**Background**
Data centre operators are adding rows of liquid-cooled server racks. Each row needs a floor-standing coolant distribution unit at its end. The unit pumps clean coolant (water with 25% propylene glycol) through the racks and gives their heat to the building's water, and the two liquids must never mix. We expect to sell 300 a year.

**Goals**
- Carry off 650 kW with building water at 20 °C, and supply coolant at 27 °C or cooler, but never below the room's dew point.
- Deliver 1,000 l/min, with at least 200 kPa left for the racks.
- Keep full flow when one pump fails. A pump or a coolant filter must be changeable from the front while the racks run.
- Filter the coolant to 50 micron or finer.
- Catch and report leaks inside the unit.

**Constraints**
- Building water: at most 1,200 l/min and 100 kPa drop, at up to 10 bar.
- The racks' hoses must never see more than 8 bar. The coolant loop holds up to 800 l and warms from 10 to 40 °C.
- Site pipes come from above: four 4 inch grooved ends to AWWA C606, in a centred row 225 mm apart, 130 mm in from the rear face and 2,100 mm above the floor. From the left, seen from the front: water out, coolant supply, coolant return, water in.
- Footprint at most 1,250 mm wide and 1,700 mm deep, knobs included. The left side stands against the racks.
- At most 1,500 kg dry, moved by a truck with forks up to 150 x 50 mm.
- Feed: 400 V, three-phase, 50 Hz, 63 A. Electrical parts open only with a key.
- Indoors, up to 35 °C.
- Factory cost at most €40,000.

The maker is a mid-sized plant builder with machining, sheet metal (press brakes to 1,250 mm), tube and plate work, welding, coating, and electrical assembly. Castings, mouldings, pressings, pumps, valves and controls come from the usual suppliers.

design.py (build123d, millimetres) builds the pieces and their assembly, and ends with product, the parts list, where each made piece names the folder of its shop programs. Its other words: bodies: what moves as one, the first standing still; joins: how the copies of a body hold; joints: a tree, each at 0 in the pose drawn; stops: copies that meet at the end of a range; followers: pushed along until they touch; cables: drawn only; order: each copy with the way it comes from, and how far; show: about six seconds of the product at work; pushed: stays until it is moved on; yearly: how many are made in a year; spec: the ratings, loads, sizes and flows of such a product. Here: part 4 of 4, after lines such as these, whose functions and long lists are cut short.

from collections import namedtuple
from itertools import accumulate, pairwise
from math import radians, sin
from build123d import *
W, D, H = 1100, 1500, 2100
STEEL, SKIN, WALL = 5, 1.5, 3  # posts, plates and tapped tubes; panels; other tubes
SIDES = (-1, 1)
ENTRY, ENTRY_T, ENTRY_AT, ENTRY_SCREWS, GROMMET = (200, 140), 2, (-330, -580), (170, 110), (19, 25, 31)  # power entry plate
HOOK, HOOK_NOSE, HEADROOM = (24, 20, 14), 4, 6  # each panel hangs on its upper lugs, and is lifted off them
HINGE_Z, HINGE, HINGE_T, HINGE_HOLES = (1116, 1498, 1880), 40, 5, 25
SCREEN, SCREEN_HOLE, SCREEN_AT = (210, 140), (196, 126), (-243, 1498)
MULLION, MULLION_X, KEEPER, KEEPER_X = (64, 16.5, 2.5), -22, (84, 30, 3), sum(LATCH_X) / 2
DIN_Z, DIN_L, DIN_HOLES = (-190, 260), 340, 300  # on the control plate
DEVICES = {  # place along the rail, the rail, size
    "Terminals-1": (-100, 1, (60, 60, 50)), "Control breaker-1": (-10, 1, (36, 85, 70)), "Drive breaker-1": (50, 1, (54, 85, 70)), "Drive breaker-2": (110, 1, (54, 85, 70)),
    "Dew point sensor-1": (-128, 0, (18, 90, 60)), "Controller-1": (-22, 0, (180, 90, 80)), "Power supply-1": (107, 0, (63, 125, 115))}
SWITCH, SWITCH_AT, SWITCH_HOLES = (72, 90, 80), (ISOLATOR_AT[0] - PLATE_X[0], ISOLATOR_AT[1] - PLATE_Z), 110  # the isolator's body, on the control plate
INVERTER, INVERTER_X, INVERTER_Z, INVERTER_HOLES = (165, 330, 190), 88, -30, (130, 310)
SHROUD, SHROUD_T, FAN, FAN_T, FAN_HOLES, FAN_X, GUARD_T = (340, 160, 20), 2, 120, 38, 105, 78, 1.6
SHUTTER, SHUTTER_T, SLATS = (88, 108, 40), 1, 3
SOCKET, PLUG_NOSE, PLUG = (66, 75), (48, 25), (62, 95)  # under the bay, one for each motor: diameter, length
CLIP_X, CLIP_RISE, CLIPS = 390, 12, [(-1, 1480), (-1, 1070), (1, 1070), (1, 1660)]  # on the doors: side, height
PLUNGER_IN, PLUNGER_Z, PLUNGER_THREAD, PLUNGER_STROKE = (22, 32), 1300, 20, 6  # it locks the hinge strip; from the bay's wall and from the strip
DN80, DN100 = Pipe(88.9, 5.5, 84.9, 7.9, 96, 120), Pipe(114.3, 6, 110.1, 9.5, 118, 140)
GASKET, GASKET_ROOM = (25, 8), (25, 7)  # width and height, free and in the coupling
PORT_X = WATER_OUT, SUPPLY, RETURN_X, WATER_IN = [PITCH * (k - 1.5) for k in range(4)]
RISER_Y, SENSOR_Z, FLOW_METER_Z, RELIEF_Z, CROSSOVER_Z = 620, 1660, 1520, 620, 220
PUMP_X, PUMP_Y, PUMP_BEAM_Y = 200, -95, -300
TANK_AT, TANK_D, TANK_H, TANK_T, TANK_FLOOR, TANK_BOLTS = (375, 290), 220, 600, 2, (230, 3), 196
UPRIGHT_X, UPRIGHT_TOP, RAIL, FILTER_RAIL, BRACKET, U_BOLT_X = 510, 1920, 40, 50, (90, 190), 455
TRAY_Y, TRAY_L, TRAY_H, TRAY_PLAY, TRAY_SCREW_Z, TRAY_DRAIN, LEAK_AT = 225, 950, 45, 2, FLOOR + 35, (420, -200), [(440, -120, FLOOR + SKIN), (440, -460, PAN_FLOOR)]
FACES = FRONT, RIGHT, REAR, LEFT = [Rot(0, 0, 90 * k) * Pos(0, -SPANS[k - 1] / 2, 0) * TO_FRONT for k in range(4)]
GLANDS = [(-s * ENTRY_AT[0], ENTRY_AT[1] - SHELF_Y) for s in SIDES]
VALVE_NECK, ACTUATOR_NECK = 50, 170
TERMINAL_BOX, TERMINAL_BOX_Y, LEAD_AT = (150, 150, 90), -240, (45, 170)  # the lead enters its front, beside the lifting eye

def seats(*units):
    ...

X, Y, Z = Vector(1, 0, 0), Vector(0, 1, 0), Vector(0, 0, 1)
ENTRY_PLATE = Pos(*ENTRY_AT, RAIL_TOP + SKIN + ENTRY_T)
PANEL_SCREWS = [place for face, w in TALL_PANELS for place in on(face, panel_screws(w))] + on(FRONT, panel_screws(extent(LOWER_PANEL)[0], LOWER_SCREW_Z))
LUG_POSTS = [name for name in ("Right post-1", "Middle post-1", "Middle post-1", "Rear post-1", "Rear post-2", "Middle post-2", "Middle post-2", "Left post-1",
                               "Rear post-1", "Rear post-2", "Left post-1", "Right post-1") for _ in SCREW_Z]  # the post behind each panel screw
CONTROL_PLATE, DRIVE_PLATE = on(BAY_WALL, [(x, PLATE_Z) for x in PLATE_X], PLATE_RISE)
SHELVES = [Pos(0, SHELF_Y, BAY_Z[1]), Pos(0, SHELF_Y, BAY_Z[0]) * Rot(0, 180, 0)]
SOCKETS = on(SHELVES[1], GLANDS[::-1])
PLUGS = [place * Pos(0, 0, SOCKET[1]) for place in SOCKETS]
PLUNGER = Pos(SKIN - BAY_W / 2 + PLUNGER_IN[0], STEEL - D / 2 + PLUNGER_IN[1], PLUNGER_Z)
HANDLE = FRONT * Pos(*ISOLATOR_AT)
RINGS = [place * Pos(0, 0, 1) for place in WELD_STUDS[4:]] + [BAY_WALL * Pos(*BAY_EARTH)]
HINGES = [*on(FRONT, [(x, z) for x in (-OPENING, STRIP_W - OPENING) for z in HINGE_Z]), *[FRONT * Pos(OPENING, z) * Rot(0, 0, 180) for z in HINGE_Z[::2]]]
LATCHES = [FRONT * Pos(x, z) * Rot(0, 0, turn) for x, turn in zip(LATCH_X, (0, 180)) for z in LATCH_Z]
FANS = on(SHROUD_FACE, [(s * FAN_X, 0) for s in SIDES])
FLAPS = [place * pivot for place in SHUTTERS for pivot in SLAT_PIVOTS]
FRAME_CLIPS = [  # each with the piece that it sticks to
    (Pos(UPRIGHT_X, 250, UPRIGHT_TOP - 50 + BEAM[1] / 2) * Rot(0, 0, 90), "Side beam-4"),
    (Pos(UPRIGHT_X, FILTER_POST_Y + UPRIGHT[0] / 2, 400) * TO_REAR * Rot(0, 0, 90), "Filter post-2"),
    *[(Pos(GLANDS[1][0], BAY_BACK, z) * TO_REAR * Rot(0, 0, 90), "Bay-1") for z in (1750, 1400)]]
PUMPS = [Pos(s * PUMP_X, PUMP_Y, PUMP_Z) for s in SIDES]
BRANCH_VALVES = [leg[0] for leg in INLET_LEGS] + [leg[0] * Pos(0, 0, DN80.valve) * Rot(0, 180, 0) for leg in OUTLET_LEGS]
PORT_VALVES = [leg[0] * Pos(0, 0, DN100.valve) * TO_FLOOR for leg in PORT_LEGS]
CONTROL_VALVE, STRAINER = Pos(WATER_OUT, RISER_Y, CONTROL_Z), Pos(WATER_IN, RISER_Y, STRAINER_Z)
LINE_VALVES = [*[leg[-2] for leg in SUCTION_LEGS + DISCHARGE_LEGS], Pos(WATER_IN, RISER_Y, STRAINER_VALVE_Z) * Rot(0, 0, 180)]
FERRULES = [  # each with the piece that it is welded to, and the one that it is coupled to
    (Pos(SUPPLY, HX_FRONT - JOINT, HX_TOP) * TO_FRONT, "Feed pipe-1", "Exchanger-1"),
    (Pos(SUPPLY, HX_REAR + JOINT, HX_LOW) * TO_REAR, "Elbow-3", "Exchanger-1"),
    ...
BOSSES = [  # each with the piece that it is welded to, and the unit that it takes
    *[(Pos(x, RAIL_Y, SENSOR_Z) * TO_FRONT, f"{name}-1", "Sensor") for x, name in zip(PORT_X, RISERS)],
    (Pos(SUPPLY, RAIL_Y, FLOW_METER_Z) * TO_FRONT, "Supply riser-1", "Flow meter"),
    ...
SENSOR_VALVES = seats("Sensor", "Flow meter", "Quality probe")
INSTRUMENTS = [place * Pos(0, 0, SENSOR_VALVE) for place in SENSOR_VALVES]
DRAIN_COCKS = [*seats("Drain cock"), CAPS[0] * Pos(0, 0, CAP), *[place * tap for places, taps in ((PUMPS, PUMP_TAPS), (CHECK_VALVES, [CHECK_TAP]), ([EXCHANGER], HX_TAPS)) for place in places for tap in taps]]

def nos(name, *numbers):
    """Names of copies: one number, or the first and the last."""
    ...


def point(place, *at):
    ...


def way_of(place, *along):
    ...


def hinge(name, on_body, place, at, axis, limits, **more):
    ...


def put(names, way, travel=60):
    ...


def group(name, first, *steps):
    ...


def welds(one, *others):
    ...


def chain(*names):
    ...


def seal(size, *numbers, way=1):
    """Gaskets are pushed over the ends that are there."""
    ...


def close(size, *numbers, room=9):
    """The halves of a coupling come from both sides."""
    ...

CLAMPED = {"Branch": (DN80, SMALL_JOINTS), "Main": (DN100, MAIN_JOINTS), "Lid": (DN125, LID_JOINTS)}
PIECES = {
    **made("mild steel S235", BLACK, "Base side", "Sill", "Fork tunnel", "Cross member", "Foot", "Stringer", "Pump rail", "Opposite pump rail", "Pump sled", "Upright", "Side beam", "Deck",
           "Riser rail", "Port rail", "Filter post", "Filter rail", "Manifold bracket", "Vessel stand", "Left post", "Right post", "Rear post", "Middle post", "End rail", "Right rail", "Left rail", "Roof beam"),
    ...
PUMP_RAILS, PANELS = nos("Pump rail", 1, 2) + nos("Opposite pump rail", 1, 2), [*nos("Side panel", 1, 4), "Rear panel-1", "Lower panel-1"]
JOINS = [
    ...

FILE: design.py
    *welds("Left door-1", "Weld stud-5"), *welds("Right door-1", "Weld stud-6", "Fan shroud-1"),
    # Studs and nuts are clinched: the sheet flows into a groove that isn't drawn
    *[[stud, "Bay-1", "press"] for stud in nos("Clinch stud", 1, 9)],
    *[[f"{nut}-{n}", sheet, "press"] for nut, sheets in (
        ("Lug nut", LUG_POSTS), ("Door nut", 6 * ["Left door-1"] + 4 * ["Right door-1"]), ("Fan nut", 8 * ["Fan shroud-1"]),
        ("Device nut", 6 * ["Control plate-1"] + 8 * ["Drive plate-1"])) for n, sheet in enumerate(sheets, 1)],
    # Pipework, TIG welded with an argon purge
    *welds("Suction manifold-1", *nos("Manifold cap", 1, 2), *nos("Pump branch", 1, 2)),
    *welds("Discharge manifold-1", *nos("Blind cap", 1, 2), *nos("Pump branch", 3, 4), *nos("Branch", 1, 3)),
    *welds("Outlet manifold-1", *nos("Blind cap", 3, 4), *nos("Branch", 4, 6)),

    *chain("Suction manifold-1", "Saddle pipe-1", "Elbow-1", "Return riser-1"), *chain("Outlet manifold-1", "Outlet saddle-1", "Elbow-2", "Feed pipe-1"),
    *chain("Elbow-3", "Supply riser-1"), *chain("Elbow-4", "Water outlet pipe-1"),
    *chain("Elbow-5", "Link pipe-1", "Elbow-6", "Crossover-1", "Elbow-7", "Strainer pipe-1"),
    *[[f"Ferrule-{n}", pipe, "weld"] for n, (_, pipe, _) in enumerate(FERRULES, 1)],
    *[[f"Boss-{n}", pipe, "weld"] for n, (_, pipe, _) in enumerate(BOSSES, 1)],
    *[join for n in (1, 2, 3) for join in chain(*(f"{name}-{n}" for name in ("Small ferrule", "Small elbow", "Filter seat", "Filter shell", "Filter mouth")))],
    *[[f"Branch-{n + 6}", f"Filter shell-{n}", "weld"] for n in (1, 2, 3)],
    *chain("Tank floor-1", "Tank shell-1", "Tank lid-1"), *welds("Drip tray-1", "Drain rim-1", "Drip plate-1"),
    *[[f"{size} clamp-{n}", end, "clamp"] for size, (_, joints) in CLAMPED.items() for n, (_, *ends) in enumerate(2 * joints, 1) for end in ends],
    *[[f"Pull-{n + 1}", panel, "snap"] for n, panel in enumerate(
        [name for name in [*PANELS[:5], "Entry roof-1", "Roof panel-1"] for _ in SIDES] + ["Left door-1", "Right door-1"])],
    *[[name, f"Device rail-{rail + 1}", "snap"] for name, (_, rail, _) in DEVICES.items()],
    ["Grommet-1", "Entry plate-1", "snap"], ["Air filter-1", "Right door-1", "magnet"],
    # Seals, clips and leak sensors are self-adhesive
    ["Door seal-1", "Mullion-1", "glue"], *[[f"Shelf seal-{n}", f"Bay shelf-{n}", "glue"] for n in (1, 2)], ["Leak sensor-1", "Drip tray-1", "glue"], ["Leak sensor-2", "Pump pan-1", "glue"],
    *[[f"Cable clip-{n}", host, "glue"] for n, host in enumerate(["Left door-1" if side < 0 else "Right door-1" for side, _ in CLIPS] + [host for _, host in FRAME_CLIPS], 1)],
]

LEFT_FREE, RIGHT_FREE = {"latch 1": 90, "latch 2": 90}, {"latch 3": 90, "latch 4": 90}
HAND_VALVES = (("Branch valve", DN80, BRANCH_VALVES), ("Line valve", DN100, LINE_VALVES), ("Port valve", DN100, PORT_VALVES))
BODIES = {
    "frame": [],
    "plunger": ["Plunger pin-1"],
    "strip": ["Hinge strip-1", "Strip tab-1", *nos("Moving leaf", 1, 3), *nos("Fixed leaf", 4, 6), *nos("Hinge screw", 7, 12), *nos("Hinge screw", 17, 22)],
    "left door": ["Left door-1", *nos("Moving leaf", 4, 6), *nos("Hinge screw", 23, 28), *nos("Door nut", 1, 6), *nos("Latch housing", 1, 2), *nos("Latch nut", 1, 2), "Pull-15",
                  "Screen-1", "Screen clamp-1", "Isolator plate-1", "Isolator catch-1", "Weld stud-5", "Earth terminal-1", "Stud nut-5", *nos("Cable clip", 1, 2)],
    "right door": ["Right door-1", *nos("Moving leaf", 7, 8), *nos("Hinge screw", 29, 32), *nos("Door nut", 7, 10), *nos("Fan nut", 1, 8), *nos("Latch housing", 3, 4), *nos("Latch nut", 3, 4), "Pull-16",
                   "Fan shroud-1", *nos("Fan frame", 1, 2), *nos("Fan guard", 1, 2), *nos("Shutter frame", 1, 2), *nos("Fan screw", 1, 8), "Air filter-1",
                   "Weld stud-6", "Earth terminal-2", "Stud nut-6", *nos("Cable clip", 3, 4)],
    "isolator": ["Isolator knob-1"],
    "isolator shaft": ["Isolator shaft-1"],
    "control valve": ["Control valve disc-1"],
    **{f"latch {n}": [f"Latch cam-{n}"] for n in range(1, 5)},
    **{f"fan {n}": [f"Fan rotor-{n}"] for n in (1, 2)},
    **{f"flap {n}": [f"Shutter flap-{n}"] for n in range(1, len(FLAPS) + 1)},
    **{f"{name.lower()} {n}": [f"{name} disc-{n}"] for name, _, places in HAND_VALVES for n in range(1, len(places) + 1)},
}
JOINTS = [
    {"name": "plunger", "type": "slide", "on": "frame", "moves": "plunger", "at": point(PLUNGER, 0, 0, 0), "axis": [0, 0, 1], "range": [0, PLUNGER_STROKE],
     "holds_by": ["Plunger pin-1", "Plunger body-1"]},
    hinge("strip", "frame", HINGES[0], (0, 0, HINGE_T), (0, -1, 0), [0, 180], after={**LEFT_FREE, "plunger": PLUNGER_STROKE}, holds_by=["Plunger pin-1", "Strip tab-1"]),
    hinge("left door", "strip", HINGES[3], (0, 0, HINGE_T), (0, -1, 0), [0, 180], after=LEFT_FREE, holds_by=["Latch cam-1", "Keeper-1"]),
    hinge("right door", "frame", HINGES[6], (0, 0, HINGE_T), (0, -1, 0), [0, 180], after=RIGHT_FREE, holds_by=["Latch cam-3", "Keeper-1"]),
    *[hinge(f"latch {n}", "left door" if n < 3 else "right door", place, (0, 0, 0), (0, 0, 1), [0, 90], holds_by=[f"Latch cam-{n}", f"Latch housing-{n}"])
      for n, place in enumerate(LATCHES, 1)],
    # The isolator is off at 0; turned clockwise to 90 it is on, and its shaft holds the left door shut
    hinge("isolator", "left door", HANDLE, (0, 0, 0), (0, 0, -1), [0, 90], holds_by=["Isolator knob-1", "Isolator plate-1"]),
    hinge("isolator shaft", "frame", HANDLE, (0, 0, 0), (0, 0, -1), [0, 90], holds_by=["Isolator shaft-1", "Isolator body-1"]),
    *[hinge(f"flap {n}", "right door", place, (0, 0, 0), (-1, 0, 0), [0, 75], holds_by="load") for n, place in enumerate(FLAPS, 1)],
    *[hinge(f"fan {n}", "right door", place, (0, 0, 0), (0, 0, 1), None) for n, place in enumerate(FANS, 1)],
    hinge("control valve", "frame", CONTROL_VALVE, (0, 0, DN100.valve / 2), (0, 1, 0), [0, 90], holds_by=["Control valve disc-1", "Control valve-1"]),
    *[hinge(f"{name.lower()} {n}", "frame", place, (0, 0, pipe.valve / 2), (0, 1, 0), [0, 90], holds_by=[f"{name} disc-{n}", f"{name}-{n}"])
      for name, pipe, places in HAND_VALVES for n, place in enumerate(places, 1)],
]
STOPS = [{"joint": joint, "at": 180, "between": [f"Moving leaf-{n}", f"Fixed leaf-{n}"]} for joint, n in (("strip", 1), ("left door", 4), ("right door", 7))]
STOPS += [{"joint": f"flap {n + 1}", "at": 0, "between": [f"Shutter flap-{n + 1}", f"Shutter frame-{n // SLATS + 1}"]} for n in range(len(FLAPS))]

OUTWARD = (-Y, X, Y, -X)


def valves(name, first, last, way):
    return [put([f"{name}-{n}", f"{name} disc-{n}"], way, 200) for n in range(first, last + 1)]


def caps(name, first):
    return [put(f"{name}-{first}", -X), put(f"{name}-{first + 1}", X)]


def boss_steps(*pipes):
    return [put(f"Boss-{n}", way_of(place, 0, 0, 1), 20) for n, (place, pipe, _) in enumerate(BOSSES, 1) if pipe in pipes]


def screw_in(name, places, travel=20, first=1):
    return [put(f"{name}-{n}", way_of(place, 0, 0, 1), travel) for n, place in enumerate(places, first)]


def hang(n, way):
    """A panel with its hooks is set in high, and let down on its lugs."""
    return [group(f"panel {n}", PANELS[n - 1], put(nos("Panel hook", 2 * n - 1, 2 * n), -way)), {"put": [f"@panel {n}"], "path": [[0, 0, HOOK_NOSE + 1], list(60 * way)]}]


def frame_screws(first):
    return [step for k, way in enumerate(OUTWARD, first) for step in (put(nos("Toothed washer", 2 * k + 9, 2 * k + 10), way, 20), put(nos("Corner screw", 8 * k + 1, 8 * k + 8), way, 20))]


def post_group(name, *steps):
    return group(name.lower(), name, *steps, *[put(f"Lug nut-{n}", way_of(place, 0, 0, -1), 10) for n, (place, at) in enumerate(zip(PANEL_SCREWS, LUG_POSTS), 1) if at == name])


def hinge_steps(first, last):
    return [put([f"Fixed leaf-{n}", f"Moving leaf-{n}"], -Y) for n in range(first, last + 1)]


def latch_steps(first, last):
    return [put(nos("Latch housing", first, last), -Y), put(nos("Latch nut", first, last), Y)]


ORDER = [
    # Chassis
    {"put": ["Base side-1"]}, put([*nos("Sill", 1, 2), *nos("Fork tunnel", 1, 2), *nos("Cross member", 1, 3)], Z, 100), put("Base side-2", X),
    put(nos("Foot", 1, 4), Z, 120), put("Pump pan-1", Z), *boss_steps("Pump pan-1"), put("Drain rim-2", Z), put([*PUMP_RAILS, *nos("Stringer", 1, 2)], Z), put([*nos("Upright", 1, 4), *nos("Filter post", 1, 2)], Z),
    put(["Side beam-1", "Side beam-3"], -X), put(["Side beam-2", "Side beam-4"], X), put(["Deck-1", "Filter rail-1"], Z, 80), put(nos("Riser rail", 1, 2), Y), put(nos("Manifold bracket", 1, 2), -Y),
    *[{"put": nos("Pump slide", n, n + 1), "path": [[60 * s, 0, 0], [0, 0, 80]]} for n, s in zip((1, 3), SIDES)],
    put(nos("Slide screw", 1, 6), -X), put(nos("Slide screw", 7, 12), X),
    group("tray", "Drip tray-1", *boss_steps("Drip tray-1"), put(["Drain rim-1", "Drip plate-1"], Z), put("Drain elbow-1", -Z), put("Leak sensor-1", Z)),
    {"put": ["@tray"], "path": [[0, 0, 90], [0, 1100, 0]]}, {"put": nos("Tray screw", 1, 2), "path": [[-20, 0, 0], [0, 0, 60], [0, 1100, 0]]},
    put(["Cable clip-5", "Leak sensor-2"], Z), put("Cable clip-6", Y), put("Drain elbow-2", -Z, 20),
    # Pumps and exchanger
    *[group(f"pump {n}", f"Pump sled-{n}", put(f"Pump-{n}", Z), *[put(nos(name, 4 * n - 3, 4 * n), way, 55) for name, way in (("Pump washer", Z), ("Pump bolt", Z), ("Pump nut", -Z))]) for n in (1, 2)],
    put("@pump 1", -Y, 950), put("@pump 2", -Y, 950), put([*nos("Sled stop screw", 1, 4), *nos("Sled lock screw", 1, 4)], Z, 25),
    put("Exchanger-1", Z, 1500), put("Vessel stand-1", Z), put([*nos("Exchanger bolt", 1, 4), *nos("Stand bolt", 1, 2)], Z, 35),
    {"put": nos("Deck nut", 1, 6), "path": [[0, 0, -90], [0, 700, 0]]},
    # Suction side; each manifold gets its valves and spools on the bench
    group("suction weldment", "Suction manifold-1", put(nos("Pump branch", 1, 2), -Y), put("Saddle pipe-1", Y), *caps("Manifold cap", 1),
          put("Elbow-1", Y), put("Return riser-1", Z), put("Ferrule-7", Z), *boss_steps("Suction manifold-1", "Return riser-1")),
    group("suction", "@suction weldment", put("Drain cock-1", -Z), *seal("Main", 18, 21, way=-1), *valves("Line valve", 1, 2, -Y), *seal("Main", 17, 20, way=-1),
          put(nos("Pump spool", 1, 2), -Y), *close("Main", 17, 18, 20, 21)),
    *seal("Main", 16, 19), put("@suction", Y, 750), *close("Main", 16, 19, room=43),
    # Risers
    group("supply", "Supply riser-1", put("Elbow-3", -Z), put("Ferrule-2", -Y), put("Ferrule-6", Z), *boss_steps("Supply riser-1")),
    group("water out", "Water outlet pipe-1", put("Elbow-4", -Z), put("Ferrule-3", -Y), put("Ferrule-5", Z), *boss_steps("Water outlet pipe-1")),
    group("water in", "Crossover-1", put("Elbow-6", -X), put("Elbow-7", X), put(["Link pipe-1", "Strainer pipe-1"], Z), put(["Elbow-5", "Ferrule-10"], Z), put("Ferrule-4", -Y),
          *boss_steps("Crossover-1", "Strainer pipe-1"), put("Angle cock-1", -Z)),
    *seal("Main", 2, 3, 4), {"put": ["@water in"], "path": [[0, 30, 0], [0, 0, 35], [0, 350, 0]]}, put("@supply", Y, 350), put("@water out", Y, 350), *close("Main", 2, 3, 4, room=24),
    put("Service valve-1", Z, 160), put("Expansion vessel-1", Z), {"put": ["Vessel U-bolt-1"], "path": [[0, 30, 0], [0, 0, 500]]}, put(nos("U-bolt nut", 33, 34), -Y, 20),
    *seal("Main", 10, way=-1), *valves("Line valve", 5, 5, Z), *seal("Main", 30), put("Strainer body-1", Z, 100), *seal("Main", 9),
    group("water inlet", "Water inlet pipe-1", put("Ferrule-9", -Z), put("Ferrule-8", Z), *boss_steps("Water inlet pipe-1")), {"put": ["@water inlet"], "path": [[0, 0, 15], [0, 250, 0]]}, *close("Main", 9, 10, 30, room=24),
    put(nos("Riser U-bolt", 1, 7), Y, 200), put(nos("U-bolt nut", 1, 14), -Y, 50),
    *seal("Main", 5, 6, 7, 8, way=-1), put(["Control valve-1", "Control valve disc-1"], Z, 300), *seal("Main", 11), *valves("Port valve", 1, 4, Z),
    *close("Main", 5, 6, 7, 8, 11), *seal("Main", 12, 13, 14, 15), put(nos("Port nipple", 1, 4), Z), *close("Main", 12, 13, 14, 15),
    # Filters and discharge side
    *[group(f"housing {n}", f"Filter shell-{n}", put(f"Filter mouth-{n}", -Y), put(f"Filter seat-{n}", Y), put(f"Small elbow-{n}", Y), put([f"Small ferrule-{n}", f"Branch-{n + 6}"], Z),
            *boss_steps(f"Filter shell-{n}")) for n in (1, 2, 3)],
    *[put(f"@housing {n}", Z, 200) for n in (1, 2, 3)], put(nos("Manifold U-bolt", 3, 5), Z, 200), put(nos("U-bolt nut", 27, 32), -Z, 55),
    group("discharge weldment", "Discharge manifold-1", put([*nos("Pump branch", 3, 4), *nos("Branch", 1, 3)], -Z), *caps("Blind cap", 1), *boss_steps("Discharge manifold-1")),
    group("discharge", "@discharge weldment", *seal("Main", 25, 29, way=-1), *valves("Line valve", 3, 4, -Z), *seal("Main", 24, 28, way=-1), put(nos("Check valve", 1, 2), -Z),
          *seal("Main", 23, 27, way=-1), put(nos("Pump spool", 3, 4), -Z), *close("Main", 23, 24, 25, 27, 28, 29),
          *seal("Branch", 2, 4, 6, way=-1), *valves("Branch valve", 1, 3, -Z), *close("Branch", 2, 4, 6)),
    *seal("Main", 22, 26), *seal("Branch", 1, 3, 5), put("@discharge", Z, 300), *close("Main", 22, 26, room=43), *close("Branch", 1, 3, 5, room=80),
    put(nos("Manifold U-bolt", 1, 2), -Y, 200), put(nos("U-bolt nut", 23, 26), Y, 20),
    group("outlet weldment", "Outlet manifold-1", put(nos("Branch", 4, 6), -Z), *caps("Blind cap", 3), put("Outlet saddle-1", Z), put("Elbow-2", Z), put("Feed pipe-1", Y), put("Ferrule-1", Y),
          *boss_steps("Outlet manifold-1", "Feed pipe-1")),
    group("outlet", "@outlet weldment", *seal("Branch", 8, 10, 12, way=-1), *valves("Branch valve", 4, 6, -Z), *close("Branch", 8, 10, 12)),
    *seal("Branch", 7, 9, 11), *seal("Main", 1), {**put("@outlet", Z, 600), "aside": {"Main gasket-1": [0, GASKET[0] / 2, 0]}}, *close("Branch", 7, 9, 11, room=24), *close("Main", 1),
    # Instruments and pressure keeping
    group("refill pump", "Refill pump-1", put("Suction tube-1", -Z)),
    group("tank", "Tank floor-1", put("Tank shell-1", Z), put("Tank lid-1", Z), *boss_steps("Tank floor-1", "Tank lid-1"), put("@refill pump", Z, TANK_H + 10), put(["Level switch-1", "Filler cap-1"], Z, TANK_H)),
    put("@tank", Z, 100), put(nos("Tank screw", 1, 4), Z, 20), {"put": ["Refill hose-1"], "in_place": "threaded"},
    *screw_in("Sensor valve", SENSOR_VALVES), *screw_in("Sensor", INSTRUMENTS[:6], 95), put("Flow meter-1", -Y, 110), put("Quality probe-1", Z, 110),
    put([*nos("Air vent", 1, 2), "Relief valve-1"], Z, 20), put("Water relief valve-1", -Y, 35), *screw_in("Drain cock", DRAIN_COCKS[1:-2], 50, first=2), put(nos("Drain cock", 16, 17), -Y, 20),
    # Posts, bay and top frame
    post_group("Left post-1", put(nos("Weld stud", 1, 2), Y)), post_group("Right post-1", put(nos("Weld stud", 3, 4), Y)),
    *[post_group(name) for name in nos("Rear post", 1, 2) + nos("Middle post", 1, 2)],
    put("@left post-1", -Y), put("@right post-1", -Y), put("@rear post-1", Y), put("@rear post-2", Y),
    *frame_screws(0),
    group("control plate", "Control plate-1", put(nos("Device nut", 1, 6), Y), put(nos("Device rail", 1, 2), -Y), put(["Isolator body-1", "Isolator shaft-1"], -Y),
          put(nos("Device screw", 1, 6), -Y, 20), put(list(DEVICES), -Y)),
    group("drive plate", "Drive plate-1", put(nos("Device nut", 7, 14), Y), put(nos("Inverter", 1, 2), -Y), put(nos("Device screw", 7, 14), -Y, 20)),
    group("mullion", "Mullion-1", put(nos("Keeper", 1, 2), Y)),

    group("bay", "Bay-1", put("Bay shelf-2", -Z), put("@mullion", Z), put("Bay shelf-1", Z), put("Bay tab-1", -Y), put([*nos("Clinch stud", 1, 9), *nos("Cable clip", 7, 8)], Y),
          put("@control plate", -Y, 320), put("@drive plate", -Y, 320), put("Earth terminal-3", -Y, 300), put(nos("Stud nut", 7, 15), -Y, 300),
          put(["Door seal-1", *nos("Shelf seal", 1, 2)], -Y), put(["Plunger body-1", "Plunger pin-1"], Z, 30), put("Plunger nut-1", -Z, 30),
          put(nos("Gland", 1, 2), Z), put(nos("Motor socket", 1, 2), -Z),
          put(nos("Gland nut", 1, 2), -Z), put(nos("Socket nut", 1, 2), Z)),
    {"put": ["@bay"], "path": [[0, 20, 0], [0, 0, 1200]]}, put(nos("Stud nut", 1, 4), Y, 20), put(nos("Motor plug", 1, 2), -Z, PLUG_NOSE[1] + 5),
    group("top frame", "Left rail-1", put([*nos("End rail", 1, 2), *nos("Roof beam", 1, 2), "Port rail-1"], X), put("Right rail-1", X)), put("@top frame", Z, 100),
    *frame_screws(4), put(nos("Riser U-bolt", 8, 11), Y, 200), put(nos("U-bolt nut", 15, 22), -Y, 35),
    put("@middle post-1", X), put("@middle post-2", -X), put("Toothed washer-25", X), put("Toothed washer-26", -X), put(nos("Post screw", 1, 4), X, 20), put(nos("Post screw", 5, 8), -X, 20),
    # Elements and basket go in through the panels' openings, as they do in service
    *[group(f"element {n}", f"Filter element-{n}", put(f"Element O-ring-{n}", Y, 20)) for n in (1, 2, 3)], *[put(f"@element {n}", -Y, 600) for n in (1, 2, 3)],
    *seal("Lid", 1, 2, 3), put(nos("Filter lid", 1, 3), -Y, 120), *close("Lid", 1, 2, 3, room=24),
    put("Strainer basket-1", X, 300), *seal("Main", 31), put("Strainer lid-1", X, 120), *close("Main", 31, room=24), put("Angle cock-2", X),
    # Panels
    put(["Entry roof-1", "Roof panel-1"], Z), put(nos("Toothed washer", 7, 8), Z), put(nos("Roof screw", 1, 8), Z, 20), put(["Entry plate-1", *nos("Pull", 11, 14)], Z), put([*nos("Entry screw", 1, 4), "Grommet-1"], Z, 20),
    *[step for n, way in enumerate((X, X, -X, -X, Y), 1) for step in hang(n, way)],
    put(nos("Toothed washer", 1, 2), X), put(nos("Toothed washer", 3, 4), -X), put("Toothed washer-5", Y),
    put([*nos("Panel screw", 1, 8), *nos("Pull", 1, 4)], X, 20), put([*nos("Panel screw", 9, 16), *nos("Pull", 5, 8)], -X, 20),
    put([*nos("Panel screw", 17, 20), *nos("Pull", 9, 10)], Y, 20),
    # Doors
    group("strip", "Hinge strip-1", put("Strip tab-1", Y)), group("shroud", "Fan shroud-1", put(nos("Fan nut", 1, 8), -Y)),

    group("left leaf", "Left door-1", put(["Weld stud-5", *nos("Door nut", 1, 6)], Y), put(["Earth terminal-1", *nos("Cable clip", 1, 2)], Y), put("Stud nut-5", Y), *latch_steps(1, 2), put(nos("Latch cam", 1, 2), Y), put(["Pull-15", "Screen-1", "Isolator plate-1"], -Y),
          put(["Screen clamp-1", "Isolator catch-1"], Y), put("Isolator knob-1", -Y), *hinge_steps(4, 6), put(nos("Hinge screw", 23, 28), -Y, 20),
          put("@strip", Y), put(nos("Hinge screw", 7, 12), -Y, 20), *hinge_steps(1, 3), put(nos("Hinge screw", 17, 22), -Y, 20)),
    group("right leaf", "Right door-1", put(["Weld stud-6", *nos("Door nut", 7, 10)], Y), put("@shroud", Y), put(["Earth terminal-2", *nos("Cable clip", 3, 4), "Air filter-1"], Y), put("Stud nut-6", Y), *latch_steps(3, 4), put("Pull-16", -Y),
          *[put([f"Fan frame-{n}", f"Fan rotor-{n}"], Y) for n in (1, 2)], put(nos("Fan guard", 1, 2), Y),
          *[put([f"Shutter frame-{n}", *nos("Shutter flap", 3 * n - 2, 3 * n)], Y) for n in (1, 2)], put(nos("Fan screw", 1, 8), Y), *hinge_steps(7, 8), put(nos("Hinge screw", 29, 32), -Y, 20)),
    put("@right leaf", -Y, 100), put(nos("Hinge screw", 13, 16), -Y, 20), {"put": nos("Latch cam", 3, 4), "path": [[0, 60, 0], [-200, 0, 0], [0, -200, 0]]},
    {"put": ["@left leaf"], "path": [[0, 0, -KEEPER[1]], [0, -100, 0]], "aside": {"Isolator shaft-1": [0, 30, 0]}},
    put(nos("Hinge screw", 1, 6), -Y, 20), *hang(6, -Y), put("Toothed washer-6", -Y), put(nos("Panel screw", 21, 24), -Y, 20),
]


def cable(d, finish, *stops):
    """Each stop is a point and the way that the cable runs there; a door's name follows if it is fast to one."""
    return {"d": d, "finish": finish, "through": [[body[0] if body else "frame", list(at), list(way)] for at, way, *body in stops]}


def pole(name, side, shift=0):
    """The upper or lower terminals of a device on the rails."""
    x, rail, (_, h, _) = DEVICES[name]
    return point(CONTROL_PLATE, x + shift, DIN_Z[rail] + side * h / 2, 25)


def inverter_pole(side, shift):
    return point(DRIVE_PLATE, side * INVERTER_X + shift, INVERTER_Z + 25 - INVERTER[1] / 2, 120)


def gland(n):
    return point(SHELVES[0], *GLANDS[n])


def door_loop(clip):
    """Slack across the hinges, up to a clip on the door."""
    side, z = CLIPS[clip]
    at = point(FRONT, side * CLIP_X, z, -SKIN - CLIP_RISE)
    return [((side * 455, -600, z + 20), -Y), ((side * 450, -670, z - 70), -Y), (at, -side * X, "left door" if side < 0 else "right door")]


def clipped(n, way):
    return point(FRAME_CLIPS[n][0], 0, 0, CLIP_RISE), way


def switch_pole(side):
    return point(CONTROL_PLATE, SWITCH_AT[0], SWITCH_AT[1] + side * SWITCH[1] / 2, 25)


def sensor_cable(*stops):
    """These pass the gland and the clip as one sleeved bundle, but are drawn through each other"""
    return cable(4, "grey plastic", (pole("Controller-1", 1, 60), Z), ((-20, -540, 1600), Z), ((250, -580, 1950), X), (gland(1), Z), ((330, -520, 2078), Y), ((330, -400, 1980), -Z), *stops)


POWER, SIGNAL, EARTH = "black rubber", "grey plastic", "#7fae1b plastic"
REARWARD, DOWNWARD = [((480, -200, 1965), Y), clipped(0, Y), ((440, 330, 1915), -X)], [clipped(2, -Z), clipped(3, -Z)]
CABLES = [
    cable(GROMMET[0], POWER, (point(ENTRY_PLATE, 0, 0, 2), -Z), (gland(0), -Z), (pole("Terminals-1", 1), -Z)),
    cable(14, POWER, (pole("Terminals-1", -1), -Z), ((-230, -517, 1540), X), (switch_pole(-1), Z)),
    cable(14, POWER, (switch_pole(1), Z), (pole("Drive breaker-2", -1, 17), Z)),
    *[cable(10, POWER, (pole(one, -1, -18), -Z), (pole(other, -1), Z)) for one, other in pairwise(("Drive breaker-2", "Drive breaker-1", "Control breaker-1"))],
    *[cable(14, POWER, (pole(f"Drive breaker-{n}", 1), Z), ((-60, -530, 1880 - 20 * n), X), ((10 + 18 * n, -560, 1500), -Z), ((70, -600, 1250 + 15 * n), X), (inverter_pole(s, -50), Z))
      for n, s in enumerate(SIDES, 1)],
    *[cable(14, POWER, (inverter_pole(s, 0), -Z), (point(socket, 0, 0, -8), -Z)) for s, socket in zip(SIDES, SOCKETS)],
    *[cable(14, POWER, (point(plug, 0, 0, PLUG[1]), -Z), ((s * (PUMP_X + LEAD_AT[0]), ENTRY_AT[1], 620), -Z), (point(pump, s * LEAD_AT[0], TERMINAL_BOX_Y - TERMINAL_BOX[1] / 2, LEAD_AT[1]), Y))
      for s, plug, pump in zip(SIDES, PLUGS, PUMPS)],
    cable(8, POWER, (pole("Control breaker-1", 1), Z), ((-200, -520, 1900), X), ((-65, -520, 1650), -Z), (pole("Power supply-1", 1), -Z)),
    cable(5, EARTH, (pole("Terminals-1", -1, -22), -Z), ((-465, -520, 1300), -Z), ((-300, -520, 1100), X), (point(RINGS[2], 0, 22, 3), -Z)),
    *[cable(5, EARTH, (point(RINGS[2], 0, 22, 3), Z), ((30 + s * 120, -550, 1080), s * X), *door_loop(clip), (point(ring, 0, 22, 3), -Z, leaf))
      for s, clip, ring, leaf in zip(SIDES, (1, 2), RINGS, ("left door", "right door"))],
    # Two-core and signal cables, 24 V
    cable(6, SIGNAL, (pole("Power supply-1", -1), -Z), (pole("Controller-1", -1, 70), Z)),
    cable(6, SIGNAL, (pole("Controller-1", 1, -70), Z), *door_loop(0), (point(FRONT, SCREEN_AT[0] - (SCREEN_HOLE[0] - 1) / 2, SCREEN_AT[1], -25), X, "left door")),
    *[cable(4, SIGNAL, (pole("Controller-1", 1, 30), Z), ((-35, -520, 1550), Z), ((100, -520, 1700), X), *door_loop(3), (point(fan, 0, FAN / 2, 20), Z, "right door")) for fan in FANS],
    *[cable(5, SIGNAL, (pole("Controller-1", -1, 30), -Z), ((0, -580, 1190), X), (inverter_pole(s, 50), Z)) for s in SIDES],
    cable(4, SIGNAL, (pole("Dew point sensor-1", -1), -Z), (pole("Controller-1", -1, -70), Z)),
    *[sensor_cable(*REARWARD, ((x + 70, 370, SENSOR_Z + 25), -X), (point(seat, 0, 0, 62), Y)) for x, seat in zip(PORT_X, INSTRUMENTS)],
    sensor_cable(*REARWARD, ((0, 340, 1560), -X), (point(INSTRUMENTS[6], 0, 0, 85), Y)),
    sensor_cable(*REARWARD, ((-200, 330, 1850), -X), (point(CONTROL_VALVE, 40, -DN100.d / 2 - ACTUATOR_NECK, DN100.valve / 2), Y)),
    *[sensor_cable(*DOWNWARD, (point(INSTRUMENTS[n], 0, 0, top), -Z)) for n, top in ((4, 62), (5, 62), (7, 70))],
    *[sensor_cable(*REARWARD, (point(seat, 0, 0, top), -Z)) for seat, top in zip(seats("Refill pump", "Level switch"), (150, 35))],
    *[sensor_cable(*DOWNWARD, ((UPRIGHT_X, -450, 1100), -Z), clipped(1, -Z), ((x, y, z + 20), -Z)) for x, y, z in LEAK_AT],
]

PORT_Z = H - 10
product = {
    "name": "Floor-standing coolant distribution unit, 750 kW",
    "yearly": 300,
    "pieces": PIECES,
    "bodies": BODIES,
    "joins": JOINS,
    "joints": JOINTS,
    "stops": STOPS,
    "followers": [{"joint": "isolator shaft", "between": ["Isolator shaft-1", "Isolator knob-1"], "pushed": True}],
    "cables": CABLES,
    "order": ORDER,
    "show": [{"move": {**LEFT_FREE, **RIGHT_FREE}, "seconds": 0.6}, {"move": {"left door": 110, "right door": 110}, "seconds": 1.3},
             {"move": {"left door": 0, "right door": 0}, "seconds": 1.1}, {"move": {name: 0 for name in (*LEFT_FREE, *RIGHT_FREE)}, "seconds": 0.5}, {"move": {"isolator": 90}, "seconds": 0.5},
             {"light": True, "move": {"fan 1": 1440, "fan 2": 1440, "control valve": 45, **{f"flap {n}": 70 for n in range(1, len(FLAPS) + 1)}}, "seconds": 2}],
    "spec": {
        "size": [W, D, H], "grams": 1297000, "volts": 400, "watts": 15000,
        "mates": [["Port nipple-1", "4 inch grooved end, AWWA C606"], ["Fan shroud-1", "fan 120 seat"]],
        "air": {"in": [0, -1, 0], "watts": 450, "rise": 12},  # the bay's air, which also leaves at the front; the motors' air rises to the roof slot
        "loop": {"of": "PG25", "lpm": 1138, "bar": 6, "inlet": 34, "outside_bar": 2},
        "flows": [
            {"of": "PG25", "bar": 6, "lpm": 1138, "bore": 70, "in": [RETURN_X, RISER_Y, PORT_Z], "out": [SUPPLY, RISER_Y, PORT_Z], "open": {"port valve 3": 0}, "shut": {"port valve 3": 90}},
            {"of": "water", "bar": 10, "lpm": 1075, "bore": 70, "in": [WATER_IN, RISER_Y, PORT_Z], "out": [WATER_OUT, RISER_Y, PORT_Z], "open": {"control valve": 0}, "shut": {"control valve": 90}}],
        "loads": [{"in": "Discharge manifold-1", "bar": 10}, {"in": "Filter shell-1", "bar": 10}, {"in": "Strainer pipe-1", "bar": 12}],
    },
}
